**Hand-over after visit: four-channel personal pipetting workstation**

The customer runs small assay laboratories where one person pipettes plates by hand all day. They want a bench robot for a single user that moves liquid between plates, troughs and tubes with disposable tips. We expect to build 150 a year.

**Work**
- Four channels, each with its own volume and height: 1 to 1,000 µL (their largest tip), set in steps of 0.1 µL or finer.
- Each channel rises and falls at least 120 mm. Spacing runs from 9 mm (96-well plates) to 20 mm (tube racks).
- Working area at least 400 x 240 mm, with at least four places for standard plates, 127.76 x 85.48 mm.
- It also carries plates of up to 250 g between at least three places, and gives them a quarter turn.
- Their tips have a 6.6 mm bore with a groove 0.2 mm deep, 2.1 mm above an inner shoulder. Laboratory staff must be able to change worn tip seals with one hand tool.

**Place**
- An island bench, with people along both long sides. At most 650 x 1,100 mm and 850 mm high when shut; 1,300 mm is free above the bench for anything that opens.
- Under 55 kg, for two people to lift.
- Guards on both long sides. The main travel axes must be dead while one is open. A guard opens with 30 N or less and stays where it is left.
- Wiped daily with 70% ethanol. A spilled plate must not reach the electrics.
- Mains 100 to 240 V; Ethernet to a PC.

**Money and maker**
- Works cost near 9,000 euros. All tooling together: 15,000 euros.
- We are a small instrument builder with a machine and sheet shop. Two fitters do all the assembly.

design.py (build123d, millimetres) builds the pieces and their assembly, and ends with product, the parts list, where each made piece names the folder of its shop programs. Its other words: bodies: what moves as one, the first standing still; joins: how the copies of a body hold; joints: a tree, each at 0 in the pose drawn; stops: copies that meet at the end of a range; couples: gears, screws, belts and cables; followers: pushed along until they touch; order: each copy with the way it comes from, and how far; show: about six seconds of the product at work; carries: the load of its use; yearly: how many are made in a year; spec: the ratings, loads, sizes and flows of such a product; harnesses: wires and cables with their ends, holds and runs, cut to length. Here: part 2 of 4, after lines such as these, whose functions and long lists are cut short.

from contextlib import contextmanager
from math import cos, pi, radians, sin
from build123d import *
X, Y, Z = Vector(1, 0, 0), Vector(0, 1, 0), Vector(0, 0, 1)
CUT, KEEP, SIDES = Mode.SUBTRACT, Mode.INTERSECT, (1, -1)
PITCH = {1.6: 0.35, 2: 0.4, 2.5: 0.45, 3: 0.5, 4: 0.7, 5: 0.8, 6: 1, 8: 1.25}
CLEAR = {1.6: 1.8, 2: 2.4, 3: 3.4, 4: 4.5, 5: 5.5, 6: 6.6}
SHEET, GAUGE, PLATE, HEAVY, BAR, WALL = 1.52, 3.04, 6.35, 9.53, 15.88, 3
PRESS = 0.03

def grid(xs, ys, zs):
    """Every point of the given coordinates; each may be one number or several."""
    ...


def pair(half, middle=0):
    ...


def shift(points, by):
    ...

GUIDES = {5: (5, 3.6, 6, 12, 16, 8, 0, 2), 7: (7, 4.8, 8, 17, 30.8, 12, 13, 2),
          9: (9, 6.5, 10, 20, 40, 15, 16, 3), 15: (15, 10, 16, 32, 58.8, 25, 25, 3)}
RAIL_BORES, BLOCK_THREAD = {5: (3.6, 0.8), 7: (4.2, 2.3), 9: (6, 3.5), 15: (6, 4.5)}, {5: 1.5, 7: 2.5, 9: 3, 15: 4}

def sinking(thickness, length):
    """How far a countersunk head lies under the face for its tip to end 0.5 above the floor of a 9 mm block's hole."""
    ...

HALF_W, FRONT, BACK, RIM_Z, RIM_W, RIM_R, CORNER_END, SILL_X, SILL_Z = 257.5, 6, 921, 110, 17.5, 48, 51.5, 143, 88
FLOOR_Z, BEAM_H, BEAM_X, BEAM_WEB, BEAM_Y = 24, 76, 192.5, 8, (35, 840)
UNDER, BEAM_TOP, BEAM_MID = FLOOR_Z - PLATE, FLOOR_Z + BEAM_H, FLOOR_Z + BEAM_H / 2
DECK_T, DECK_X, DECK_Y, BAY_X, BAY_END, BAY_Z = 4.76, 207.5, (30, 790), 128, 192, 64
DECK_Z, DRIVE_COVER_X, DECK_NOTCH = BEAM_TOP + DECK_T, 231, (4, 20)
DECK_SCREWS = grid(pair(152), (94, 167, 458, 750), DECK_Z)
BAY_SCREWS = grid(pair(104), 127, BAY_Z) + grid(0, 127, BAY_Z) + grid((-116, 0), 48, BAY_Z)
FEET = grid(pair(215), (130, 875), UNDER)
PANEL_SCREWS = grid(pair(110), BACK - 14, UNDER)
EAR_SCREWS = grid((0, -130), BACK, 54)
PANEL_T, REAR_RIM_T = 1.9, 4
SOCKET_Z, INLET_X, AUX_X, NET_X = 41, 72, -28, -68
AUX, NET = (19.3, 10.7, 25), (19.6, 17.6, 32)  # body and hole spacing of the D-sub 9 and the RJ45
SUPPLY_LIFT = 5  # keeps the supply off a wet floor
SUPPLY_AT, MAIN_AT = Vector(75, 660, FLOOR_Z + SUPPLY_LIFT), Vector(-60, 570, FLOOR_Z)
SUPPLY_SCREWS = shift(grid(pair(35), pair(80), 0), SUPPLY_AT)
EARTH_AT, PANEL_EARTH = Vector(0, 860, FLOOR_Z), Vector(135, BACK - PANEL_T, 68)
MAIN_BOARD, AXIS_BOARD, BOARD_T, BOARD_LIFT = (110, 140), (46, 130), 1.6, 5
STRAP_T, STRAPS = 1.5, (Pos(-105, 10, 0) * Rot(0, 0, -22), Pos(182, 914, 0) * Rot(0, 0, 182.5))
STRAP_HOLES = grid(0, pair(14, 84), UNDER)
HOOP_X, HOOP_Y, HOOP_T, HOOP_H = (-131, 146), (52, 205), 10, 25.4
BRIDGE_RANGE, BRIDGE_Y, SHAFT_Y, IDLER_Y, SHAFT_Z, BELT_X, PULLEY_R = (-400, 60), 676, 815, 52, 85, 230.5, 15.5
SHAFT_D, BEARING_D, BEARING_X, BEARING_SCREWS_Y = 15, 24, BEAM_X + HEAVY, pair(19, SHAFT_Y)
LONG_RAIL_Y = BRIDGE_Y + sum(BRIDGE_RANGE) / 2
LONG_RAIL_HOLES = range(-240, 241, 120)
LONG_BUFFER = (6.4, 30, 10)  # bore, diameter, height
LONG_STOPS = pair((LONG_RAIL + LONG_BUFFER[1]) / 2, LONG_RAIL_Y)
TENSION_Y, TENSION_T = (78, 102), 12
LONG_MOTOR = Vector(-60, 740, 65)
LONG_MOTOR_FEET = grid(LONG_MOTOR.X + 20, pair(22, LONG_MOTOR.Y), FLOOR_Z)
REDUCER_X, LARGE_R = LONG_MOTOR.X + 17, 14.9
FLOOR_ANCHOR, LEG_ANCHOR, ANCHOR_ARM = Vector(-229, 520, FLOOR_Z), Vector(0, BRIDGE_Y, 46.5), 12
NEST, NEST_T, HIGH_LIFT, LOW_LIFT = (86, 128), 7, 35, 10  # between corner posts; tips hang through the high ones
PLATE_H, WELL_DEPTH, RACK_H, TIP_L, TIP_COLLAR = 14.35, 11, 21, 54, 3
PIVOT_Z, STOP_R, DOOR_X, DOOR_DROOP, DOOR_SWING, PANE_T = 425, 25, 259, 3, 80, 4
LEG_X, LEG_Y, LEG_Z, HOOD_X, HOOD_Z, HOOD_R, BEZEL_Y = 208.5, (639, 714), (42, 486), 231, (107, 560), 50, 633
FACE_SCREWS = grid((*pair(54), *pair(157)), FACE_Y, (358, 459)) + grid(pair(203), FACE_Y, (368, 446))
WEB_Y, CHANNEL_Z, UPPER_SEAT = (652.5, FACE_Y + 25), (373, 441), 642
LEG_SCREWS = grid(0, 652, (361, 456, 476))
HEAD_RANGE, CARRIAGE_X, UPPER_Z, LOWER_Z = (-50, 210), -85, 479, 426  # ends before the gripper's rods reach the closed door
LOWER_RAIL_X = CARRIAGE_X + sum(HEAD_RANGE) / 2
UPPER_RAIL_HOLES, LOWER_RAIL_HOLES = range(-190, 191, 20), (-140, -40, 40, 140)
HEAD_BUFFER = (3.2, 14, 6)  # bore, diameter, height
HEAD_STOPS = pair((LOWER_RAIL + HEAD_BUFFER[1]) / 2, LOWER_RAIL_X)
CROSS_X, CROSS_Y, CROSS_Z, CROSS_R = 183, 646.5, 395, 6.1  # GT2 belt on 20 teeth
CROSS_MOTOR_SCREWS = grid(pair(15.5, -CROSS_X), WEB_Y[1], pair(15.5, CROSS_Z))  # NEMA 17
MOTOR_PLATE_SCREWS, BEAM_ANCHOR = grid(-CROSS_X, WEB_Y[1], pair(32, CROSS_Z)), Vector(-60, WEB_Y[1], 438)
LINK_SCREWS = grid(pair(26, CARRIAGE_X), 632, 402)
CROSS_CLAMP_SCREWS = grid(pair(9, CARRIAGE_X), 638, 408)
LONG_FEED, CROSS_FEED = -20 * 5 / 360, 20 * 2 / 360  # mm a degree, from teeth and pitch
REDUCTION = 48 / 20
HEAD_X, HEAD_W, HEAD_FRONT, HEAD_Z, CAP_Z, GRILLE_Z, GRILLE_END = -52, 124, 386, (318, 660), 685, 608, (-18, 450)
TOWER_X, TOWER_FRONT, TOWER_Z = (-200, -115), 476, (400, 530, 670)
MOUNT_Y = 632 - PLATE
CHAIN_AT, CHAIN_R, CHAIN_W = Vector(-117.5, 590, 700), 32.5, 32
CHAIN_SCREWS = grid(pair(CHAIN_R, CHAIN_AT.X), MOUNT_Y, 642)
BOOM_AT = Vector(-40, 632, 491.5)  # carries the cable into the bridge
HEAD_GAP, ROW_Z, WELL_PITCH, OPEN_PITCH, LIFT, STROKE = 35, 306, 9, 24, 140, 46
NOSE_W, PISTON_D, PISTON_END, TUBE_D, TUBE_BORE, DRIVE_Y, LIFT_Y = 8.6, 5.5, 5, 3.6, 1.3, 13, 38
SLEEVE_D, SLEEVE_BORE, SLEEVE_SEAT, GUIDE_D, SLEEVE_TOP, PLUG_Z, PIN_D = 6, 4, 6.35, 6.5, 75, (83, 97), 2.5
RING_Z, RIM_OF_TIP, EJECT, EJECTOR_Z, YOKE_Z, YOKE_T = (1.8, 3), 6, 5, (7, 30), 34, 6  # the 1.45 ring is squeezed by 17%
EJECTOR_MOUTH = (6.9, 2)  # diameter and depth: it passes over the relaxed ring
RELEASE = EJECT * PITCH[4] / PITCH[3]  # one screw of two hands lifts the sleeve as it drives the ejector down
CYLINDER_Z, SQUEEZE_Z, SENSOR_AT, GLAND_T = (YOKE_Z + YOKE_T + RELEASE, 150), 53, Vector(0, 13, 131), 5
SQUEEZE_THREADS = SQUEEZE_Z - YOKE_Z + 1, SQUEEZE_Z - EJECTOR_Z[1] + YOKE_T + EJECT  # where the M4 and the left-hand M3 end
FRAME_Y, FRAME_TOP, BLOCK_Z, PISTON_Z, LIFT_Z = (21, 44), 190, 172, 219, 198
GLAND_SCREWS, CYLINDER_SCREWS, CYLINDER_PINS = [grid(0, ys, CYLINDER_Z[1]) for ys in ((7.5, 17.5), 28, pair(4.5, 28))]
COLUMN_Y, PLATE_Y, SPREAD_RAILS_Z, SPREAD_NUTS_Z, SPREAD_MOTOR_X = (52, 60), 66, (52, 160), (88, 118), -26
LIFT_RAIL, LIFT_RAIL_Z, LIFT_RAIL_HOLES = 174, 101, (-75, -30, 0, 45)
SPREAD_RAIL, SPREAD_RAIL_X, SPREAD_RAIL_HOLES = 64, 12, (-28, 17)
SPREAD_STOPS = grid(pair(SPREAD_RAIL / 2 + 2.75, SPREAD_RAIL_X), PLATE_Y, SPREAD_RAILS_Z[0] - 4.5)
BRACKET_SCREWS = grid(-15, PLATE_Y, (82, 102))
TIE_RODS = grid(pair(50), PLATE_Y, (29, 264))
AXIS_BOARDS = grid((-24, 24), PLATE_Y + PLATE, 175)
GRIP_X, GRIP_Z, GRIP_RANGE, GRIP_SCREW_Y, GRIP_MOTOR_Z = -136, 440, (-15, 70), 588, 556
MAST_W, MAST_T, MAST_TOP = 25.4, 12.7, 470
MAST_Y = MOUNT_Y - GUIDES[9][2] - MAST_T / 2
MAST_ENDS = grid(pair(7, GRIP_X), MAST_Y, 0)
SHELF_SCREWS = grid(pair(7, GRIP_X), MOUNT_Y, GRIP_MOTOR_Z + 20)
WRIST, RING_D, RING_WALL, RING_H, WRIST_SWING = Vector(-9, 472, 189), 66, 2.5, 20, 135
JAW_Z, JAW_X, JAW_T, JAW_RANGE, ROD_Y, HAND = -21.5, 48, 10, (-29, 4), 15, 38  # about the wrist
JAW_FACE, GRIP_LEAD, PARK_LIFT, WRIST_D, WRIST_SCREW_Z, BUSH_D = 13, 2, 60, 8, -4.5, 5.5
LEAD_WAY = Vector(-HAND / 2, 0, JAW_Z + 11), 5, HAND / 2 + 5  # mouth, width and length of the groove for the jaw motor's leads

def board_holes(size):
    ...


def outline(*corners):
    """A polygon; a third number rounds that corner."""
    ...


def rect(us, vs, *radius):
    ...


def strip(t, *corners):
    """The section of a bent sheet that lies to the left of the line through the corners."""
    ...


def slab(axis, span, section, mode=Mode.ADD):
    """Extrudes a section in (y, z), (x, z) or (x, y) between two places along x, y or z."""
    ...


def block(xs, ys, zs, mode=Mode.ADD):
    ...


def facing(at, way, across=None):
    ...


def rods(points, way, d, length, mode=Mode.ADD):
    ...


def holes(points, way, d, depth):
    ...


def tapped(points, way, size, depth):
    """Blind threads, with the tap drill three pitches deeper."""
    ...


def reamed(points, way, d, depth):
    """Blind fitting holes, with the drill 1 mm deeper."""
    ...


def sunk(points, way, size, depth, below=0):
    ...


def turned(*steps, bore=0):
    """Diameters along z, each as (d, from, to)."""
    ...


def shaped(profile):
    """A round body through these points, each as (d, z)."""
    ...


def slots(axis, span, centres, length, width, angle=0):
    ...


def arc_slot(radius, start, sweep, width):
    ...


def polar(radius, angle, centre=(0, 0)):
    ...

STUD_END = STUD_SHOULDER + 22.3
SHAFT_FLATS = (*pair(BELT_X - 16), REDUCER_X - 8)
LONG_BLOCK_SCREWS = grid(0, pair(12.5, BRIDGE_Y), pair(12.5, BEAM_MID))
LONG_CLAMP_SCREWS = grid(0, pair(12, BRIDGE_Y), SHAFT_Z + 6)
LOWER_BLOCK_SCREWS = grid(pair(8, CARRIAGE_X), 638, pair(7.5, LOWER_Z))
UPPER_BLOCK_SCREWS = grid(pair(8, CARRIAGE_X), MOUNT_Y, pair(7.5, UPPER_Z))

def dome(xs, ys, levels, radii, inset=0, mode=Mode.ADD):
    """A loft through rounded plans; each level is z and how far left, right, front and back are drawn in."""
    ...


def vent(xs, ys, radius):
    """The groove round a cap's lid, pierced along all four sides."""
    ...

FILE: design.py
def make_tower_cap():
    with BuildPart() as p:
        form = TOWER_X, (TOWER_FRONT, 625), [(TOWER_Z[2], 0, 0, 0, 0), (CAP_Z, 9, 6, 8, 12)], (13, 13, 6, 6)
        dome(*form)
        dome(*form, WALL, CUT)
        vent((-184, -128), (488, 550), 4)
        block((-160, 0), (563, 640), (0, 700), CUT)  # open to the back, so that the tower comes off past the chain
    return p.part


# ---- Channels

def axis_board_place(at):
    return facing(at, Y, -X)


def make_channel_plate():
    with BuildPart() as p:
        span = (PLATE_Y, PLATE_Y + PLATE)
        slab("y", span, rect(pair(57), (20, 272), 4))
        for s in SIDES:
            slab("y", span, rect((s * 7, s * 43), (256, 300), 4), CUT)
        board = [(axis_board_place(at) * Pos(q)).position for at in AXIS_BOARDS for q in board_holes(AXIS_BOARD)]
        rails = grid([SPREAD_RAIL_X + x for x in SPREAD_RAIL_HOLES], 0, SPREAD_RAILS_Z)
        for d, points in ((4.5, TIE_RODS), (3.4, BRACKET_SCREWS), (2, rails), (3, board + SPREAD_STOPS + grid(0, 0, (252, 264)))):
            holes([Vector(q.X, PLATE_Y, q.Z) for q in points], Y, d, PLATE)
        slab("y", span, rect((-51, -27), (62, 104), 6), CUT)
    return p.part


def make_tie_rod():
    with BuildPart() as p:
        turned((10, -PLATE_Y, PLATE_Y))
        for s in SIDES:
            tapped([Z * s * PLATE_Y], Z * -s, 4, 11)
    return p.part


def motor_seat(at, way, across, depth):
    """Pilot and two screw holes of a 15 mm stepper."""
    holes([at], way, 6.1, depth)
    holes([at + across * 5, at - across * 5], way, 1.8, depth)


def make_spread_bracket():
    with BuildPart() as p:
        x = SPREAD_MOTOR_X
        slab("z", (76, 130), outline((x, 47), (x + 3, 47), (x + 3, PLATE_Y - 5), (x + 17, PLATE_Y - 5), (x + 17, PLATE_Y), (x, PLATE_Y)))
        for z in SPREAD_NUTS_Z:
            motor_seat(Vector(x, sum(COLUMN_Y) / 2, z), X, Z, 3)
        holes(BRACKET_SCREWS, -Y, 3, 5)
    return p.part


LIFT_PLATE_SCREWS = grid(pair(4), sum(COLUMN_Y) / 2, LIFT_Z - 3)
COLUMN_SCREWS, COLUMN_BORE = grid(0, COLUMN_Y[0], [z + dz for z in SPREAD_RAILS_Z for dz in pair(4)]), 3.3


def make_column():
    with BuildPart() as p:
        (seat, back), low, high, lug = COLUMN_Y, CYLINDER_Z[1] - LIFT, FRAME_TOP + 0.5, LIFT_Z - 3
        slab("x", pair(BAR / 2), outline((41, low - 5), (back, low - 5), (back, lug), (42.5, lug),
                                         (42.5, high), (seat, high, 2.1), (seat, low, 2.1), (41, low)))
        tapped(LIFT_PLATE_SCREWS, -Z, 3, 8)
        holes(grid(0, seat, [LIFT_RAIL_Z + z for z in LIFT_RAIL_HOLES]), Y, 2, 8)
        holes(COLUMN_SCREWS, Y, 2.4, 8)
        holes(COLUMN_SCREWS, Y, 4.3, COLUMN_BORE)
        holes(grid(-BAR, sum(COLUMN_Y) / 2, SPREAD_NUTS_Z), X, 6, 2 * BAR)
    return p.part


def make_lift_plate():
    with BuildPart() as p:
        slab("z", (LIFT_Z - 3, LIFT_Z), rect(pair(BAR / 2), (LIFT_Y - 7.5, COLUMN_Y[1]), 2))
        motor_seat(Vector(0, LIFT_Y, LIFT_Z), -Z, X, 3)
        holes(LIFT_PLATE_SCREWS, Z, 3.4, 3)
    return p.part


FRAME_SCREWS = grid(pair(6), FRAME_Y[0], pair(6.5, BLOCK_Z))


def make_channel_frame():
    with BuildPart() as p:
        (front, back), low, lug = FRAME_Y, CYLINDER_Z[1], PISTON_Z - 3
        stop = low + GLAND_T + YOKE_T + STROKE
        slab("x", pair(8.5), outline((front, low), (back, low), (back, FRAME_TOP), (27.5, FRAME_TOP, 2.1), (27.5, PISTON_Z), (5, PISTON_Z),
                                     (5, stop), (7.5, stop), (7.5, lug, 2.1), (front, lug, 2.1)))
        motor_seat(Vector(0, DRIVE_Y, PISTON_Z), -Z, X, 3)
        holes(grid(0, LIFT_Y, low), Z, 6, FRAME_TOP - low)
        holes(FRAME_SCREWS, Y, 2.4, back - front)
        tapped(CYLINDER_SCREWS, Z, 3, 7)
        reamed(CYLINDER_PINS, Z, PIN_D + 0.01, 5)
    return p.part


def make_cylinder():
    with BuildPart() as p:
        (low, top), r, boss = CYLINDER_Z, NOSE_W / 2, SENSOR_AT.Y
        slab("x", pair(r), outline((-r, low), (r, low), (r, SQUEEZE_Z - 3, 1.25), (21, SQUEEZE_Z - 3), (21, SQUEEZE_Z), (r - 0.1, SQUEEZE_Z, 1.25),
                                   (r - 0.1, 126, 1.25), (boss, 126), (boss, top - 10, 1.25), (35, top - 10), (35, top), (-r, top)))
        motor_seat(Vector(0, DRIVE_Y, SQUEEZE_Z), -Z, Y, 3)
        holes([Z * top], -Z, PISTON_D + 1.6, 1.3)  # squeezes the 1 mm ring by 15 to 20%
        holes([Z * top], -Z, PISTON_D + 0.2, top - PLUG_Z[1])
        reamed([Z * low], Z, GUIDE_D + 0.03, PLUG_Z[1] - 1 - low)  # one bore centres the tube and takes the sleeve's side load
        holes([SENSOR_AT], -Y, 3, 5)
        holes([SENSOR_AT], -Y, 2.5, boss)
        holes(CYLINDER_SCREWS, -Z, 3.4, 10)
        holes(CYLINDER_PINS, -Z, PIN_D - 0.01, 10)
        tapped(GLAND_SCREWS, -Z, 2, 6)
    return p.part


def make_gland():
    with BuildPart() as p:
        top = CYLINDER_Z[1] + GLAND_T
        slab("z", (CYLINDER_Z[1], top), rect(pair(NOSE_W / 2), (-NOSE_W / 2, FRAME_Y[0] - 0.4), 1))
        holes([Z * top], -Z, PISTON_D + 0.1, GLAND_T)
        holes(GLAND_SCREWS, Z, 2.4, GLAND_T)
        holes(shift(GLAND_SCREWS, Z * 2.8), Z, 4.3, GLAND_T)
    return p.part


def yoke(top, bore, drive):
    """An arm from the channel's axis to a drive's screw."""
    slab("z", (top - YOKE_T, top), rect(pair(NOSE_W / 2), (-NOSE_W / 2, DRIVE_Y + 5), 2))
    holes([Z * top], -Z, bore, top)
    holes([Vector(0, DRIVE_Y, top)], -Z, drive, YOKE_T)


def make_yoke():  # carries the piston's sprung nut
    with BuildPart() as p:
        yoke(YOKE_T, PISTON_END - PRESS, 6)
    return p.part


def make_squeeze_yoke():
    with BuildPart() as p:
        yoke(YOKE_Z + YOKE_T, SLEEVE_SEAT - 0.02, 4)
    return p.part


def make_screw_nut():
    with BuildPart() as p:
        turned((6 + PRESS, -6, 0), (8, 0, 1.9), bore=3)
        chamfer(p.edges().group_by(Axis.Z)[0].sort_by(SortBy.LENGTH)[-1], 0.3)
    return p.part


PISTON_L = STROKE + 8


def make_piston():
    with BuildPart() as p:
        turned((PISTON_D, -PISTON_L, 0), (PISTON_END, 0, YOKE_T))
        chamfer(p.edges().group_by(Axis.Z)[0] + p.edges().group_by(Axis.Z)[-1], 0.4)
    return p.part


TUBE_END, DISC_END, DISC_THREAD, DISC_KEY = -2.6, -6.5, 5.2, 2
DISC = [(4.1, DISC_END), (5.1, DISC_END + 1), (5.1, 0), (5.7, 0), (6.4, 1), (6.4, RING_Z[0])]  # diameters along z; both cones lead into the tip
PLUG = [(GUIDE_D - 0.4, PLUG_Z[1]), (GUIDE_D, PLUG_Z[1] - 2.5), (GUIDE_D, PLUG_Z[0])]


def make_pipette_tube():
    with BuildPart() as p:
        turned((3, TUBE_END, RING_Z[0] - 1.3), (2.3, RING_Z[0] - 1.3, RING_Z[0]), (TUBE_D, RING_Z[0], PLUG_Z[0]), (3, *PLUG_Z), bore=TUBE_BORE)
    return p.part


def make_tube_plug():  # sits on the tube's shoulder and against the step in the cylinder
    with BuildPart() as p:
        shaped(PLUG)
        turned(bore=3.03)
    return p.part


def make_stop_disc():  # its shoulder meets the one in the tip
    with BuildPart() as p:
        top = Z * RING_Z[0]
        shaped(DISC)
        holes([top], -Z, 3, DISC_THREAD)
        holes([top], -Z, 2.5, DISC_THREAD + 1)
        hexagon(DISC_KEY, (DISC_END, top.Z), CUT)  # for a 2 mm hexagon bit
    return p.part


def make_squeeze_sleeve():  # runs in the cylinder, and stays 0.2 clear of the tube
    with BuildPart() as p:
        seat = YOKE_Z + YOKE_T
        turned((SLEEVE_D, RING_Z[1], YOKE_Z), (SLEEVE_SEAT, YOKE_Z, seat), (GUIDE_D, seat, SLEEVE_TOP), bore=SLEEVE_BORE)
    return p.part


def make_ejector():
    with BuildPart() as p:
        turned((8.2, *EJECTOR_Z))
        yoke(EJECTOR_Z[1], SLEEVE_D + 0.1, 6)
        holes([Z * EJECTOR_Z[0]], Z, *EJECTOR_MOUTH)
    return p.part


def bare_board(size):
    with BuildPart() as p:
        slab("z", (0, BOARD_T), rect(pair(size[0] / 2), pair(size[1] / 2)))
        holes(board_holes(size), Z, 3.2, BOARD_T)
    return p.part


def make_axis_board():
    return bare_board(AXIS_BOARD)


def make_main_board():
    return bare_board(MAIN_BOARD)


# ---- Gripper

MAST_SCREWS = grid(pair(7.5, GRIP_X), MAST_Y - MAST_T / 2, pair(8, GRIP_Z))
GRIP_MOTOR = Vector(GRIP_X, GRIP_SCREW_Y, GRIP_MOTOR_Z)


def make_mast():
    with BuildPart() as p:
        block(pair(MAST_W / 2, GRIP_X), pair(MAST_T / 2, MAST_Y), (WRIST.Z + PLATE, MAST_TOP))
        sunk(MAST_SCREWS, Y, 3, MAST_T, sinking(MAST_T, 14))
        tapped(shift(MAST_ENDS, Z * MAST_TOP), -Z, 4, 11)
        tapped(shift(MAST_ENDS, Z * (WRIST.Z + PLATE)), Z, 4, 11)
    return p.part


def make_nut_plate():
    with BuildPart() as p:
        slab("z", (MAST_TOP, MAST_TOP + 8), rect(pair(12, GRIP_X), (GRIP_SCREW_Y - 9, MAST_Y + 6), 3))
        holes(shift(MAST_ENDS, Z * MAST_TOP), Z, 4.5, 8)
        holes(grid(GRIP_X, GRIP_SCREW_Y, MAST_TOP), Z, 8, 8)
    return p.part


def make_motor_shelf():  # NEMA 11
    with BuildPart() as p:
        low = GRIP_MOTOR_Z - GAUGE
        slab("x", pair(13, GRIP_X), strip(GAUGE, (GRIP_SCREW_Y, low), (MOUNT_Y, low, 2 * GAUGE), (MOUNT_Y, GRIP_MOTOR_Z + 30)))
        slab("z", (low, GRIP_MOTOR_Z), rect(pair(17, GRIP_X), pair(17, GRIP_SCREW_Y), 2))
        holes(SHELF_SCREWS, -Y, 4.5, GAUGE)
        holes([GRIP_MOTOR], -Z, 22.4, GAUGE)
        holes(shift(grid(pair(11.5), pair(11.5), 0), GRIP_MOTOR), -Z, 2.9, GAUGE)
    return p.part


def make_gripper_arm():
    with BuildPart() as p:
        near, far, left = MAST_Y - 17, MAST_Y + 8, GRIP_X - 14
        slab("z", (WRIST.Z, WRIST.Z + PLATE), outline((left, near, 3), (-4, near, 8), (-4, WRIST.Y), (19, WRIST.Y), (19, far, 15), (left, far, 3)))
        rods([WRIST], Z, RING_D, PLATE)
        holes([WRIST], Z, 16.2, PLATE)
        holes([WRIST + Y * 11.5], Z, 3, PLATE)
        sunk(shift(grid(pair(13.5), 0, 0), WRIST), Z, 3, PLATE)
        holes(shift(MAST_ENDS, Z * WRIST.Z), Z, 4.5, PLATE)
    return p.part


def make_wrist_ring():
    with BuildPart() as p:
        turned((RING_D, 0, RING_H), bore=RING_D - 2 * RING_WALL)
    return p.part


def make_hand():  # about the wrist
    with BuildPart() as p:
        h = HAND / 2
        block(pair(h), pair(h), (JAW_Z - 13.5, -1))
        slab("z", (-3.5, -1), arc_slot(11.5, 91 - WRIST_SWING, 2 * WRIST_SWING - 2, 3.4), CUT)
        holes([-Z], -Z, WRIST_D + 0.02, 12)
        holes(grid(0, -h, WRIST_SCREW_Z), Y, 3, h)
        holes(grid(0, -h, WRIST_SCREW_Z), Y, 4, 7)
        holes(LEAD_WAY[:1], X, *LEAD_WAY[1:])
        holes(grid(-h, 0, JAW_Z), X, 22.5, h + JAW_FACE)
        holes(grid(JAW_FACE, 0, JAW_Z), X, 7.1, 1.5)
        holes(grid(h, 0, JAW_Z), -X, 3.8, h)
        holes(grid(h, 0, pair(8.5, JAW_Z)), -X, 2.4, h)
        holes(grid(h, 0, pair(8.5, JAW_Z)), -X, 4.3, 3)
        holes(grid(h, pair(ROD_Y), JAW_Z), -X, 4 - PRESS, HAND)
    return p.part


def make_finger():
    with BuildPart() as p:
        h = HAND / 2 + 1
        slab("x", (JAW_X, JAW_X + JAW_T), rect(pair(h), (JAW_Z - 29, JAW_Z + 7), 3))
        holes(grid(JAW_X, 0, JAW_Z), X, 6, JAW_T)
        holes(grid(JAW_X, pair(ROD_Y), JAW_Z), X, BUSH_D, JAW_T)
    return p.part


def make_finger_pad():
    with BuildPart() as p:
        block((JAW_X - 2, JAW_X), pair(13), (JAW_Z - 28, JAW_Z - 18))
    return p.part


# ---- Bought parts

PILLARS = {"Board pillar": (5.5, 3, BOARD_LIFT, 4.5), "Cable boom": (5.5, 3, 50, 6), "Nest pillar": (7, 4, HIGH_LIFT, 6),  # flats, thread, length, stud
           "Short pillar": (7, 4, LOW_LIFT, 6), "Head pillar": (7, 4, HEAD_GAP, 0), "Bay pillar": (7, 4, BAY_Z - FLOOR_Z, 6)}
# Every motor has an encoder, which finds the end stop for zero and reports a stall or a lost step
PLAIN_L, GEARED_L, WRIST_L = 24.5, 34.5, 20
SMALL_MOTORS = {f"{name} motor": (15, length, 6, 10, 1.6)  # across, length, pilot, hole spacing, screw
                for name, length in (("Lift", PLAIN_L), ("Spread", PLAIN_L), ("Piston", GEARED_L), ("Squeeze", GEARED_L))} | {"Jaw motor": (22, 31, 7, 17, 2)}
STEPPERS = {"Cross motor": (42, 46, 22, 31, 3), "Gripper motor": (28, 40, 22, 23, 2.5)}  # NEMA 17 and 11
WASHERS = {"Toothed washer": (4.3, 8, 0.5), "Wide washer": (3.2, 9, 0.8), "Plain washer": (4.3, 9, 0.8), "Large washer": (6.4, 18, 1.6)}
NUTS = {"Socket nut": (3, 5.5, 2.4), "Earth nut": (4, 7, 3.2), "Earth lock nut": (4, 7, 5), "Motor nut": (4, 7, 5), "Foot nut": (8, 13, 4)}
PULLEYS = {"Long pulley": (PULLEY_R, 21, 25, 20, SHAFT_D), "Large pulley": (LARGE_R, 7, 25, 12, SHAFT_D),
           "Small pulley": (CROSS_R, 7, 14, 11, 5), "Motor pulley": (CROSS_R, 7, 16, 11, 6.35)}


def make_round(*steps, bore=0):
    with BuildPart() as p:
        turned(*steps, bore=bore)
    return p.part


def hexagon(across, span, mode=Mode.ADD):
    slab("z", span, outline(*[polar(across / 2 / cos(pi / 6), a) for a in range(0, 360, 60)]), mode)


def make_screw(kind, d, length):
    with BuildPart() as p:
        top = {"Cap": d, "Button": 0.55 * d, "Tapping": 2.4, "Micro": 0.6}.get(kind, 0)
        turned((d, -length, 0))
        if kind in ("Cap", "Tapping"):
            turned(({1.6: 3, 2: 3.8, 2.5: 4.5, 2.9: 5.5}.get(d, 1.5 * d + 1), 0, top))
        if kind == "Micro":
            turned((1.75 * d, 0, top))
        if kind == "Button":
            revolve(Plane.XZ * outline((0, 0), (0.95 * d, 0), (0.95 * d, 0.12 * d), (0.6 * d, top, 0.4 * d), (0, top)), Axis.Z)
        if kind == "Sunk":
            revolve(Plane.XZ * outline((0, 0), (0, -1.12 * d), (1.12 * d, 0)), Axis.Z)
        hexagon({"Cap": 0.8, "Set": 0.5}.get(kind, 0.62) * d, (top - 0.4 * d, top), CUT)
    return p.part


def make_nut(d, across, height):
    with BuildPart() as p:
        hexagon(across, (0, height))
        turned(bore=d)
    return p.part


def make_washer(bore, d, thickness):
    return make_round((d, 0, thickness), bore=bore)


def make_pillar(across, d, length, stud):
    with BuildPart() as p:
        hexagon(across, (0, length))
        turned((d, -stud, 0)) if stud else holes([Vector()], Z, d, 10)
        holes([Z * length], -Z, d, min(10, length - 1))
    return p.part


def make_jack_post():  # takes a D-sub plug's 4-40 UNC screw
    with BuildPart() as p:
        hexagon(4.75, (0, 5))
        turned((3, -6, 0))
        holes([Z * 5], -Z, 2.85, 4)
    return p.part


def make_rail(size, length, places):  # along x, standing on z = 0
    w, h, *_, screw = GUIDES[size]
    with BuildPart() as p:
        block(pair(length / 2), pair(w / 2), (0, h))
        holes(grid(places, 0, h), -Z, CLEAR[screw], h)
        holes(grid(places, 0, h), -Z, *RAIL_BORES[size])
    return p.part


def block_holes(size):
    _, _, top, _, _, across, along, _ = GUIDES[size]
    return grid(set(pair(along / 2)), pair(across / 2), top)


def make_block(size):
    w, h, top, wide, long, *_, screw = GUIDES[size]
    with BuildPart() as p:
        block(pair(long / 2), pair(wide / 2), (top / 5, top))
        block(pair(long), pair(w / 2 + 0.03), (0, h + 0.03), CUT)
        holes(block_holes(size), -Z, screw, BLOCK_THREAD[size])
    return p.part


def make_small_motor(d, length, pilot, spacing, screw):  # face on z = 0, shaft toward +z, like every motor
    with BuildPart() as p:
        turned((d, -length, 0), (pilot, 0, 1), bore=3.06)
        holes(grid(pair(spacing / 2), 0, 0), -Z, screw, 2 * screw)
    return p.part


def make_stepper(side, length, pilot, spacing, screw, shaft=5):
    with BuildPart() as p:
        block(pair(side / 2), pair(side / 2), (-length, 0))
        chamfer(p.edges().filter_by(Axis.Z), side / 14)
        turned((pilot, 0, 1.6))
        holes([Z * 2], -Z, shaft + 0.06, 22)
        holes(grid(pair(spacing / 2), pair(spacing / 2), 0), -Z, screw, 1.5 * screw)
    return p.part


def make_long_motor():  # NEMA 23: plain holes in a 5 mm flange
    with BuildPart() as p:
        add(make_stepper(56.4, 52, 38.1, 47.14, 5, 6.35))
        holes(grid(pair(25), pair(25), -5), -Z, 14, 50)
    return p.part


def make_wrist_motor():
    with BuildPart() as p:
        turned((36, -WRIST_L, 0), (16, 0, 1.5), bore=6)
        holes([Z * 2], -Z, WRIST_D + 0.06, 17)
        holes(grid(pair(13.5), 0, 0), -Z, 3, 5)
    return p.part


def make_wrist_rotor():  # the flat ends in a shoulder, so the hand can't drop off a slack screw
    with BuildPart() as p:
        turned((WRIST_D, -15, 14.5), bore=4)
        block((WRIST_D / 2 - 0.5, WRIST_D), pair(WRIST_D), pair(1.6, PLATE - WRIST_SCREW_Z), CUT)
    return p.part


def make_rotor(d, inside, length):  # with a flat toward +x
    with BuildPart() as p:
        turned((d, -inside, length))
        block((d / 2 - 0.5, d), pair(d), (4, length), CUT)
    return p.part


def make_pulley(radius, width, hub, hub_length, bore):  # about the belt's middle, hub toward -z
    with BuildPart() as p:
        w = width / 2
        turned((2 * radius, -w, w), (2 * radius + 4, w, w + 0.5), (2 * radius + 4, -w - 0.5, -w), (hub, -hub_length, -w), bore=bore)
        holes([Z * (4 - hub_length)], X, 3, hub)
    return p.part


def make_belt(axis, span, wheels, thickness):  # its back
    with BuildPart() as p:
        for grow, mode in ((thickness, Mode.ADD), (0, CUT)):
            (a, ra), (b, rb) = [(Vector(c), r + grow) for c, r in wheels]
            along, slant = (b - a).normalized(), (ra - rb) / (b - a).length
            up, down = [along * slant + Z.cross(along) * s * (1 - slant ** 2) ** 0.5 for s in SIDES]
            with BuildSketch(mode=Mode.PRIVATE) as loop:
                with BuildLine():
                    ThreePointArc(a + up * ra, a - along * ra, a + down * ra)
                    Line(a + down * ra, b + down * rb)
                    ThreePointArc(b + down * rb, b + along * rb, b + up * rb)
                    Line(b + up * rb, a + up * ra)
                make_face()
            slab(axis, span, loop.sketch, mode)
    return p.part


def make_cable_chain():
    with BuildPart() as p:
        y, half = CHAIN_W / 2, 8
        for grow, width, mode in ((half, y, Mode.ADD), (half - 2, y - 3, CUT)):
            r = CHAIN_R + grow
            slab("y", pair(width), strip(2 * grow, (r, -50), (r, r, r - 0.1), (-r, r, r - 0.1), (-r, -50)), mode)
        joints = [Rot(0, -a, 0) * Pos(CHAIN_R, 0, 0) for a in range(0, 181, 36)]
        joints += [Pos(s * CHAIN_R, 0, z) * Rot(0, 90 - 90 * s, 0) for s in SIDES for z in (-20, -40)]
        with Locations(joints):
            Box(3 * half, CHAIN_W - 10, 7, mode=CUT)
            with Locations(grid(0, pair(y), 7)):
                Box(3 * half, 2, 0.8, mode=CUT)
            with Locations(grid(0, pair(y), 0)):
                Cylinder(3.5, 1.6, rotation=(90, 0, 0), mode=CUT)
        for q in shift(CHAIN_SCREWS, -CHAIN_AT):  # end brackets
            slab("x", pair(6, q.X), strip(3, (q.Y, q.Z - 6), (q.Y, -47), (y - 1, -47)))
            holes([q], -Y, 4.5, 3)
    return p.part


def flanged(d, length, screw):
    """A round unit behind a two-hole flange that lies on z = 0."""
    slab("z", (-3, 0), rect(pair(23), pair(12), 5))
    turned((d, -length, 0))
    holes(grid(pair(17), 0, 0), -Z, CLEAR[screw], 3)


def make_hinge_body():
    with BuildPart() as p:
        flanged(22, 12, 5)
        turned((16, 0, BAR))
        holes([Z * -8], Z, 12.06, 30)
        holes([Z * -8], Z, 15.2, 3.05)
    return p.part


def make_hinge_shaft():
    with BuildPart() as p:
        seat = DOOR_X - HALF_W + BAR
        turned((15, -8, -5), (12, -8, BAR), (15.5, BAR, seat))
        slab("z", (seat, seat + HEAVY - 0.3), rect(pair(5), pair(5), 2.1))
        holes([Z * (seat + HEAVY)], -Z, 6, 12)
    return p.part


def make_lock_body():
    with BuildPart() as p:
        flanged(22, 36, 3)
        holes([Vector()], -Z, 8.06, 28)
    return p.part


def make_key_body():
    with BuildPart() as p:
        slab("z", (0, 1.5), rect(pair(14), pair(8), 3))
        block(pair(11.9), pair(5.9), (-12, 0))
        block(pair(12.4), pair(2), (-WALL - 1.6, -WALL - 0.1))
        block(pair(10.05), pair(4.55), (-4, 2), CUT)
    return p.part


def make_key_cap():
    with BuildPart() as p:
        block(pair(10), pair(4.5), (-3, 2.5))
        slab("z", (2.5, 4.5), rect(pair(13), pair(7), 3))
    return p.part


def make_power_entry():  # from outside: two fuse holders, the switch, the C14 inlet
    with BuildPart() as p:
        slab("z", (0, 2.5), rect(pair(56), pair(15.5), 3))
        block(pair(51.9), pair(12.9), (-28, 0))
        block(pair(52.4), pair(4), (-4, -2))
        rods(grid((-44, -27), 0, 0), Z, 14, 7)
        slots("z", (6, 7), [(-44, 0), (-27, 0)], 9, 1.4, 90)
        block(pair(7.1, -4), pair(9.6), (-8, 3), CUT)
        slab("z", (-15, 3), outline((19.5, -8), (44.5, -8), (44.5, 3), (39.5, 8), (24.5, 8), (19.5, 3)), CUT)
        for x, y, end in ((25, -2, -3), (39, -2, -3), (32, 2, 0)):
            block(pair(1, x), pair(2, y), (-15, end))
        holes(grid(-13, 0, 0), X, 2.1, 18)
    return p.part


def make_power_rocker():
    with BuildPart() as p:
        slab("x", pair(7, -4), outline((-8, -3), (8, -3), (8, 6), (0, 4), (-8, 3.5)))
        rods(grid(-12.9, 0, 0), X, 2, 17.8)
    return p.part


def make_panel_socket(width, height, spacing, depth, mouth, proud):
    with BuildPart() as p:
        slab("z", (0, 1), rect(pair(spacing / 2 + 3), pair(height / 2 + 1), 1))
        block(pair(width / 2), pair(height / 2), (-depth, proud))
        block(pair(mouth[0] / 2), pair(mouth[1] / 2), (proud - mouth[2], proud), CUT)
        holes(grid(pair(spacing / 2), 0, 0), Z, 3.2, 1)
    return p.part


def make_power_supply():
    with BuildPart() as p:
        block(pair(52.5), pair(109), (0, 61))
        block(pair(52.5), (95, 109), (25, 61), CUT)
        holes(shift(SUPPLY_SCREWS, -SUPPLY_AT), Z, 4, 7)
    return p.part


def make_tie_mount():  # the bundle runs along x
    with BuildPart() as p:
        block(pair(5), pair(5), (0, 3))
        block(pair(1.6), pair(5), (0.8, 2), CUT)
    return p.part


def make_cable_anchor():  # a tie mount with a lug for its screw
    with BuildPart() as p:
        block(pair(5), (-5, ANCHOR_ARM + 4), (0, 3))
        block(pair(1.6), pair(5), (0.8, 2), CUT)
        block(pair(1.6), (5, 7), (0, 3), CUT)
        holes([Y * ANCHOR_ARM], Z, CLEAR[3], 3)
    return p.part


def strap(*above):
    """A lifting strap that runs through these corners, round the rim and under the floor."""
    with BuildPart() as p:
        slab("x", pair(12.5), strip(STRAP_T, *above, (-22, 9, 25), (34, 9, 20), (52, UNDER - STRAP_T, 10), (125, UNDER - STRAP_T)))
        holes(STRAP_HOLES, -Z, 6.6, STRAP_T)
    return p.part


def make_front_strap():
    top = DECK_Z + HOOP_H + 2.5
    return strap((185, BAY_Z + 8), (85, top, 30), (-22, top, 45))


def make_rear_strap():
    top = BEAM_TOP + BOARD_LIFT + SHEET + STRAP_T
    return strap((110, top + 0.1), (250, top + 11, 5), (250, top, 5), (-22, top, 12))


def make_labware(height, well, depth):  # SBS plate, wells 96
    with BuildPart() as p:
        slab("z", (0, 2.41), rect(pair(85.48 / 2), pair(127.76 / 2), 3))
        slab("z", (2.41, height), rect(pair(41), pair(62), 3))
        with Locations((0, 0, height)), GridLocations(WELL_PITCH, WELL_PITCH, 8, 12):
            Cylinder(well / 2, 2 * depth, mode=CUT)
    return p.part


def make_tip():  # 300 microlitres; the groove is 0.2 deep, 2.1 above the shoulder
    with BuildPart() as p:
        revolve(Plane.XZ * outline((0.3, -TIP_L), (0.6, -TIP_L), (3.1, -12), (3.3, -TIP_COLLAR), (4.1, -TIP_COLLAR), (4.1, RIM_OF_TIP), (3.7, RIM_OF_TIP),
                                   (3.3, RIM_OF_TIP - 1.1), (3.3, 2.5), (3.5, 2.3), (3.5, 1.9), (3.25, 1.7), (3.25, 0), (2.6, 0), (2.6, -12)), Axis.Z)
    return p.part


def make_o_ring(bore, wide, high):
    with BuildPart() as p:
        with BuildSketch(Plane.XZ), Locations(((bore + wide) / 2, 0)):
            SlotOverall(wide, high) if wide > high else Circle(wide / 2)
        revolve(axis=Axis.Z)
    return p.part


# ---- Where each copy goes, in the order of assembly

PLACES, BODIES, STEPS = {}, {"base": []}, [[]]
JOINS, JOINTS, STOPS, COUPLES, FOLLOWERS = [], [], [], [], []
HERE = Location()
PARKED = {"gripper motor": PARK_LIFT * 360 / GRIP_LEAD}
SLID_IN = {"path": [Z * 40, Y * -400]}
LAID_ON = {"in_place": "wound"}  # a slack belt is slipped into its clamp and over its pulleys, a strap is laid round the rim


def name_copy(piece, place, body):
    PLACES.setdefault(piece, []).append(place)
    name = f"{piece}-{len(PLACES[piece])}"
    BODIES.setdefault(body, []).append(name)
    return name


def step(names, way):
    STEPS[-1].append({"put": names, **(way if isinstance(way, dict) else {"from": way, "travel": 1000})})


def put(piece, places, body, way=Z, **joins):
    """One step: a copy or a list of them, the way they come from, and what they are joined to."""
    many = isinstance(places, list)
    names = [name_copy(piece, place, body) for place in (places if many else [places])]
    step(names, way)
    JOINS.extend([name, other, kind] for name in names for kind, other in joins.items())
    return names if many else names[0]


def screws(size, points, way, body, lift=0, frame=HERE, leave=None, **more):
    """Screws whose heads look toward way, lifted off the points by what they clamp."""
    kind, thread = size.split()
    names = [name_copy(f"{kind} screw {thread}", frame * facing(q + way * lift, way), body) for q in points]
    out, travel = heading(frame, way), float(thread.split("x")[1]) + 2
    step(names, ({"path": [out * travel, *leave]} if leave else {"from": out, "travel": travel}) | more)
    return names


def washed(washer, size, points, way, body, lift=0, frame=HERE):
    put(washer, [frame * facing(q + way * lift, way) for q in points], body, heading(frame, way))
    screws(size, points, way, body, lift + WASHERS[washer][2], frame)


def unit(fixed, moving, place, body, moving_body, way, offset=HERE, **joins):
    names = [name_copy(fixed, place, body), name_copy(moving, place * offset, moving_body)]
    step(names, way)
    JOINS.extend([names[0], other, kind] for kind, other in joins.items())
    return names


@contextmanager
def group(name, way):
    STEPS.append([])
    yield
    steps = STEPS.pop()
    STEPS[-1].append({"group": name, "steps": steps})
    step(["@" + name], way)


def point(frame, *at):
    return (frame * Pos(*at)).position


def heading(frame, way):
    return point(frame, way) - frame.position


def joint(name, kind, on, at, axis, limits=None, stops=(), **more):
    JOINTS.append({"name": name, "type": kind, "on": on, "moves": name, "at": at, "axis": axis, **more})
    if limits:
        JOINTS[-1]["range"] = sorted(limits)
        STOPS.extend({"joint": name, "at": end, "between": met} for end, met in zip(limits, stops) if met)


def motor(name, on, place, slide, limits, ratio, between, **more):
    """A rotor's hinge, and the slide that it moves by ratio mm a degree."""
    joint(name, "hinge", on, place.position, heading(place, Z), [v / ratio for v in limits], **more)
    COUPLES.append({"follows": slide, "drive": name, "ratio": ratio, "between": between})


def guide(size, piece, place, places, body, blocks):
    """A rail with its blocks, each given as (place along the rail, body), and its screws."""
    _, h, _, _, long, *_ = GUIDES[size]
    names = [name_copy(f"{piece} rail", place, body)] + [name_copy(f"{piece} block", place * Pos(at, 0, 0), owner) for at, owner in blocks]
    step(names, heading(place, Z))
    kind, seat = {5: "Micro M2x6", 7: "Cap M2x8", 9: "Cap M3x8", 15: "Cap M3x12"}[size], h - RAIL_BORES[size][1]
    covered = [x for x in places if abs(x - blocks[0][0]) < long / 2 + 2]
    screws(kind, grid([x for x in places if x not in covered], 0, seat), Z, body, frame=place)
    if covered:
        screws(kind, grid(covered, 0, seat), Z, body, frame=place, aside={names[1]: heading(place, X) * 2 * long})
    return names[1:]


def board(piece, size, place, body):
    spots = board_holes(size)
    put("Board pillar", [place * Pos(q) for q in spots], body, heading(place, Z))
    name = put(piece, place * Pos(0, 0, BOARD_LIFT), body, heading(place, Z))
    screws("Button M3x5", spots, Z, body, BOARD_LIFT + BOARD_T, place)
    return name


def pulley(piece, place, body, way):
    *_, hub_length, bore = PULLEYS[piece]
    name = put(piece, place, body, way)
    screws("Set M3x4", [Vector(bore / 2 + 3.5, 0, 4 - hub_length)], X, body, frame=place)
    return name


def earth_point(at, way):  # on bare metal: the panel's coat is masked there
    put("Toothed washer", facing(at, way), "base", way)
    for nut, lift in (("Earth nut", 0.5), ("Earth lock nut", 5.5)):  # the ring terminals are clamped between the two
        put(nut, facing(at + way * lift, way), "base", way)


def build_base():
    put("Floor plate", HERE, "base")
    with group("feet", -Z):
        put("Foot", [Pos(q) for q in FEET], "base")
        put("Foot nut", [facing(q, -Z) for q in FEET], "base")
    put("Supply spacer", [facing(q, -Z) for q in SUPPLY_SCREWS], "base")
    put("Power supply", Pos(SUPPLY_AT), "base")
    screws("Button M4x16", SUPPLY_SCREWS, -Z, "base", PLATE + SUPPLY_LIFT)
    board("Main board", MAIN_BOARD, Pos(MAIN_AT), "base")
    put("Earth stud", facing(EARTH_AT - Z * PLATE, -Z), "base", -Z)
    earth_point(EARTH_AT, Z)
    with group("panel", Y):
        panel = put("Connector panel", HERE, "base")
        put("Clinch nut", [facing(q - Y * PANEL_T, -Y) for q in EAR_SCREWS], "base", -Y, press=panel)
        put("Panel stud", facing(PANEL_EARTH + Y * PANEL_T, -Y), "base", Y, press=panel)
        earth_point(PANEL_EARTH, -Y)
    screws("Button M4x8", PANEL_SCREWS, -Z, "base", PANEL_T)
    entry = facing(Vector(INLET_X, BACK, SOCKET_Z), Y, -X)
    switch = unit("Power entry", "Power rocker", entry, "base", "power", Y, snap=panel)
    joint("power", "hinge", "base", entry.position, X, (0, 20), holds_by=switch)
    for piece, x, (*_, spacing) in (("Auxiliary socket", AUX_X, AUX), ("Network socket", NET_X, NET)):
        ears = grid(pair(spacing / 2, x), BACK, SOCKET_Z)
        put(piece, facing(Vector(x, BACK, SOCKET_Z), Y), "base", Y)
        put("Socket nut", [facing(q - Y * PANEL_T, -Y, Z) for q in ears], "base", {"path": [Y * -40, Z * 100]})
        if x == AUX_X:
            put("Jack post", [facing(q + Y, Y) for q in ears], "base", Y)
        else:
            screws("Button M3x6", ears, Y, "base", 1)
    put("Bay pillar", [Pos(q.X, q.Y, FLOOR_Z) for q in BAY_SCREWS], "base")

def build_long_drive():
    blocks, ends = [], []
    for s in SIDES:
        put("Side beam", Pos(0, 0, BEAM_MID) * Rot(0, 90 - 90 * s, 0), "base")
        screws("Button M4x12", [Vector(q.X, q.Y, UNDER) for q in DECK_SCREWS if q.X * s > 0], -Z, "base")
        blocks += guide(15, "Long", facing(Vector(s * BEAM_X, LONG_RAIL_Y, BEAM_MID), X * s), LONG_RAIL_HOLES, "base", [(BRIDGE_Y - LONG_RAIL_Y, "bridge")])
        stops = grid(s * BEAM_X, LONG_STOPS, BEAM_MID - 12)
        ends += put("Long buffer", [facing(q, X * s) for q in stops], "base", X * s)
        screws("Button M6x20", stops, X * s, "base", LONG_BUFFER[2])
        with group(f"bearing {len(blocks)}", X * s):
            plate = put("Bearing plate", Pos(X * s * (BEAM_X + HEAVY / 2)), "base")
            rings = unit("Bearing outer ring", "Bearing inner ring", facing(Vector(s * BEARING_X, SHAFT_Y, SHAFT_Z), X * s), "base", "shaft", X * s, press=plate)
        screws("Cap M4x16", grid(s * BEARING_X, BEARING_SCREWS_Y, SHAFT_Z), X * s, "base")
        JOINS.append([rings[1], "Cross shaft-1", "press"])  # a push fit; spacers and pulleys keep the shaft in place
    put("Grommet", facing(Vector(-BEAM_X, MAIN_AT.Y, BEAM_MID - 22), X), "base", -X)
    place = facing(LONG_MOTOR, X, Z)
    with group("long motor", Z):
        put("Motor bracket", HERE, "base")
        unit("Long motor", "Long rotor", place, "base", "long motor", -X)
        corners = grid(pair(23.57), pair(23.57), 0)
        put("Motor nut", [place * Pos(q + Z * GAUGE) for q in corners], "base", X)
        screws("Cap M4x16", corners, -Z, "base", 5, place, travel=60)
        small = pulley("Motor pulley", place * Pos(0, 0, REDUCER_X - LONG_MOTOR.X), "long motor", X)
    screws("Button M4x8", LONG_MOTOR_FEET, Z, "base", GAUGE)
    on_shaft = lambda x, way: facing(Vector(x, SHAFT_Y, SHAFT_Z), way, Z)
    large = put("Large pulley", on_shaft(REDUCER_X, X), "shaft")
    reducer = put("Reducer belt", Pos(REDUCER_X, 0, 0), "base", LAID_ON)  # before the shaft passes through it
    put("Cross shaft", Pos(0, SHAFT_Y, SHAFT_Z), "shaft", X)
    screws("Set M3x4", grid(SHAFT_FLATS[2], SHAFT_Y, SHAFT_Z + SHAFT_D / 2 + 3.5), Z, "shaft")
    for k, s in enumerate(SIDES, 1):
        out, idler = X * s, f"idler {k}"
        put("Shaft spacer", on_shaft(s * (BEARING_X + 1), out), "shaft", out)
        wheel = pulley("Long pulley", on_shaft(s * BELT_X, out), "shaft", out)
        put("Tension plate", Pos(out * (BEAM_X + TENSION_T / 2)), "base", out)
        screws("Cap M5x20", grid(s * BEAM_X, TENSION_Y, SHAFT_Z), out, "base", TENSION_T)
        stud = facing(Vector(s * (BEAM_X + TENSION_T), IDLER_Y, SHAFT_Z), out)
        put("Idler stud", stud, "base", out)
        roller = put("Long idler", facing(Vector(s * BELT_X, IDLER_Y, SHAFT_Z), out), idler, out)
        screws("Button M5x8", [Z * STUD_END], Z, "base", frame=stud)
        belt = put("Long belt", Pos(s * BELT_X, 0, 0), "base", LAID_ON)
        joint(idler, "hinge", "base", stud.position, X)
        COUPLES.append({"follows": idler, "drive": "shaft", "between": [roller, wheel], "belt": belt})
    joint("long motor", "hinge", "base", LONG_MOTOR, X, [v * REDUCTION / LONG_FEED for v in BRIDGE_RANGE], after=PARKED)
    joint("shaft", "hinge", "base", (0, SHAFT_Y, SHAFT_Z), X)
    joint("bridge", "slide", "base", (BEAM_X + 8, BRIDGE_Y, BEAM_MID), Y, BRIDGE_RANGE, ([blocks[0], ends[1]], [blocks[0], ends[0]]), after=PARKED)
    COUPLES.append({"follows": "shaft", "drive": "long motor", "between": [large, small], "belt": reducer})
    COUPLES.append({"follows": "bridge", "drive": "shaft", "ratio": LONG_FEED, "between": ["Long clamp-1", "Long pulley-1"]})  # clamped to the belt


def build_bridge():
    for s in SIDES:
        out, face = X * s, X * s * (LEG_X + HEAVY)
        leg = put("Leg", Pos(out * (LEG_X + HEAVY / 2)), "bridge")
        washed("Wide washer", "Button M3x14", shift(LONG_BLOCK_SCREWS, face), out, "bridge")  # low heads, clear of the belt
        put("Long clamp", Pos(face + Y * BRIDGE_Y) * Rot(0, 0, 90 - 90 * s), "bridge", out)
        screws("Cap M4x25", shift(LONG_CLAMP_SCREWS, face), out, "bridge", 17)
    put("Cross beam", HERE, "bridge")
    for s in SIDES:
        screws("Cap M5x20", LEG_SCREWS, X * s, "bridge", LEG_X + HEAVY)
    guide(9, "Upper", facing(Vector(0, UPPER_SEAT, UPPER_Z), -Y), UPPER_RAIL_HOLES, "bridge", [(CARRIAGE_X, "head")])
    lower, = guide(9, "Lower", facing(Vector(LOWER_RAIL_X, WEB_Y[0], LOWER_Z), -Y), LOWER_RAIL_HOLES, "bridge", [(CARRIAGE_X - LOWER_RAIL_X, "head")])
    stops = grid(HEAD_STOPS, WEB_Y[0], LOWER_Z + 7)
    ends = put("Head buffer", [facing(q, -Y) for q in stops], "bridge", -Y)
    screws("Cap M3x12", stops, -Y, "bridge", HEAD_BUFFER[2])
    place = facing(Vector(-CROSS_X, WEB_Y[1] + GAUGE, CROSS_Z), -Y)
    with group("cross motor", Y):
        put("Motor plate", HERE, "bridge")
        unit("Cross motor", "Cross rotor", place, "bridge", "cross motor", Y)
        screws("Sunk M3x6", CROSS_MOTOR_SCREWS, -Y, "bridge")
        wheel = pulley("Small pulley", place * Pos(0, 0, place.position.Y - CROSS_Y), "cross motor", -Y)
    washed("Plain washer", "Button M4x10", MOTOR_PLATE_SCREWS, Y, "bridge", GAUGE)
    axle = facing(Vector(CROSS_X, WEB_Y[0], CROSS_Z), -Y)
    roller = put("Cross idler", axle * Pos(0, 0, WEB_Y[0] - CROSS_Y), "cross idler", -Y)
    put("Shoulder screw", axle, "bridge", -Y)
    with group("clamp", -Y):
        clamp = put("Cross clamp", HERE, "head")
        put("Insert", [facing(q + Y * 13.8, Y) for q in CROSS_CLAMP_SCREWS], "head", Y, press=clamp)  # set in hot
    belt = put("Cross belt", Pos(0, CROSS_Y, 0), "bridge", LAID_ON)
    put("Carriage link", HERE, "head", -Y)  # shuts the belt into the clamp's slit
    screws("Sunk M3x14", CROSS_CLAMP_SCREWS, -Y, "head")
    screws("Sunk M3x6", LOWER_BLOCK_SCREWS, -Y, "head", -sinking(4.5, 6))
    joint("cross motor", "hinge", "bridge", place.position, Y, [v / CROSS_FEED for v in HEAD_RANGE])
    joint("cross idler", "hinge", "bridge", axle.position, Y)
    joint("head", "slide", "bridge", (CARRIAGE_X, UPPER_SEAT - 4, UPPER_Z), X, HEAD_RANGE, ([lower, ends[1]], [lower, ends[0]]))
    COUPLES.append({"follows": "cross idler", "drive": "cross motor", "between": [roller, wheel], "belt": belt})
    COUPLES.append({"follows": "head", "drive": "cross motor", "ratio": CROSS_FEED, "between": [clamp, wheel]})  # clamped to the belt
    put("Face plate", HERE, "bridge", -Y)
    screws("Button M3x6", FACE_SCREWS, -Y, "bridge", SHEET)
    put("Fascia", HERE, "bridge", -Y, glue=put("Bezel", HERE, "bridge", -Y, glue=leg))
    JOINS.extend([["Bezel-1", "Leg-1", "glue"], ["Fascia-1", "Leg-1", "glue"], ["Fascia-1", "Leg-2", "glue"]])
    with group("mount", -Y):
        put("Mount plate", HERE, "head")
        put("Cable boom", facing(BOOM_AT, Y), "head", Y)
    screws("Sunk M3x8", UPPER_BLOCK_SCREWS, -Y, "head", -sinking(PLATE, 8))
    screws("Button M5x16", LINK_SCREWS, -Y, "head", PLATE)


def small_drive(piece, name, on, place, lug, slide, limits, nut, way=None, after=None, starts=1, size=3):
    """A small stepper whose screw points against its slide's axis."""
    case, screw = unit(f"{piece} motor", f"{piece} screw", place, on, name, way or heading(place, -Z))
    *_, spacing, d = SMALL_MOTORS[f"{piece} motor"]
    screws({1.6: "Cap M1.6x5", 2: "Cap M2x6"}[d], grid(pair(spacing / 2), 0, lug), Z, on, frame=place)
    motor(name, on, place, slide, limits, starts * PITCH[size] / 360, [nut, screw], **({"after": after} if after else {}))
    if starts > 1:  # such a screw doesn't lock itself: the motor's detent holds it
        COUPLES[-1]["starts"], JOINTS[-1]["holds_by"] = starts, [case, screw]
    return screw


def build_channel(n, at):
    lift, piston, sleeve, ejector = [f"{part} {n}" for part in ("lift", "piston", "sleeve", "ejector")]
    back, top = heading(at, Y), CYLINDER_Z[1] + GLAND_T
    with group(f"cylinder {n}", Z):
        cylinder = put("Cylinder", at, lift)
        put("Cylinder pin", [at * Pos(q - Z * 6) for q in CYLINDER_PINS], lift, press=cylinder)
        with group(f"tube {n}", -Z):
            plug = put("Tube plug", at, lift, glue=put("Pipette tube", at, lift))
        JOINS.append([plug, cylinder, "glue"])  # retaining compound, wicked in from the piston's bore
        screw = small_drive("Squeeze", f"squeeze motor {n}", lift, at * facing(Vector(0, DRIVE_Y, SQUEEZE_Z), -Z, Y), 3, sleeve, (0, RELEASE),
                            f"Squeeze yoke-{n}", {"path": [Z * (SQUEEZE_THREADS[1] + 1), back * 40]}, size=4)
        put("Pressure sensor", at * facing(SENSOR_AT, Y), lift, back, glue=cylinder)  # sealant shuts its thread
        with group(sleeve, -Z):
            tube = put("Squeeze sleeve", at, sleeve)
            arm = put("Squeeze yoke", at, sleeve, -Z, press=tube)
        with group(ejector, -Z):  # its nut is started with the sleeve right up
            pusher = put("Ejector", at, ejector)
            left = put("Left-hand nut", at * Pos(0, DRIVE_Y, EJECTOR_Z[1]), ejector, press=pusher)
        ring = put("Coupling O-ring", at * Pos(0, 0, sum(RING_Z) / 2), lift, -Z)
        put("Stop disc", at, lift, -Z)
        put("Piston O-ring", at * Pos(0, 0, CYLINDER_Z[1] - 0.8), lift)
        gland = put("Gland", at, lift)
        screws("Cap M2x8", GLAND_SCREWS, Z, lift, 2.8, at)
        with group(piston, Z):
            carrier = put("Yoke", at * Pos(0, 0, top), piston, press=put("Piston", at * Pos(0, 0, top), piston))
            nut = put("Piston nut", at * Pos(0, DRIVE_Y, top + YOKE_T), piston, press=carrier)
    with group(f"frame {n}", Z):
        frame = put("Channel frame", at, lift)
        lift_nut = put("Lift nut", at * Pos(0, LIFT_Y, FRAME_TOP), lift, press=frame)
        small_drive("Piston", f"piston motor {n}", lift, at * facing(Vector(0, DRIVE_Y, PISTON_Z), -Z), 3, piston, (0, STROKE), nut)
    screws("Cap M3x16", CYLINDER_SCREWS, -Z, lift, 10, at)
    joint(piston, "slide", lift, point(at, 0, 0, top), Z, (0, STROKE), ([carrier, gland], [carrier, frame]))
    joint(sleeve, "slide", lift, point(at, 0, 0, 60), Z, (0, RELEASE), ([tube, ring], [arm, cylinder]))
    joint(ejector, "slide", lift, point(at, 0, 0, 20), -Z, (0, EJECT))
    COUPLES.append({"follows": ejector, "drive": f"squeeze motor {n}", "ratio": PITCH[3] / 360, "between": [left, screw], "left": True})
    FOLLOWERS.append({"joint": f"tip {n}", "between": [f"Tip-{n}", pusher], "pushed": True})
    return frame, lift_nut
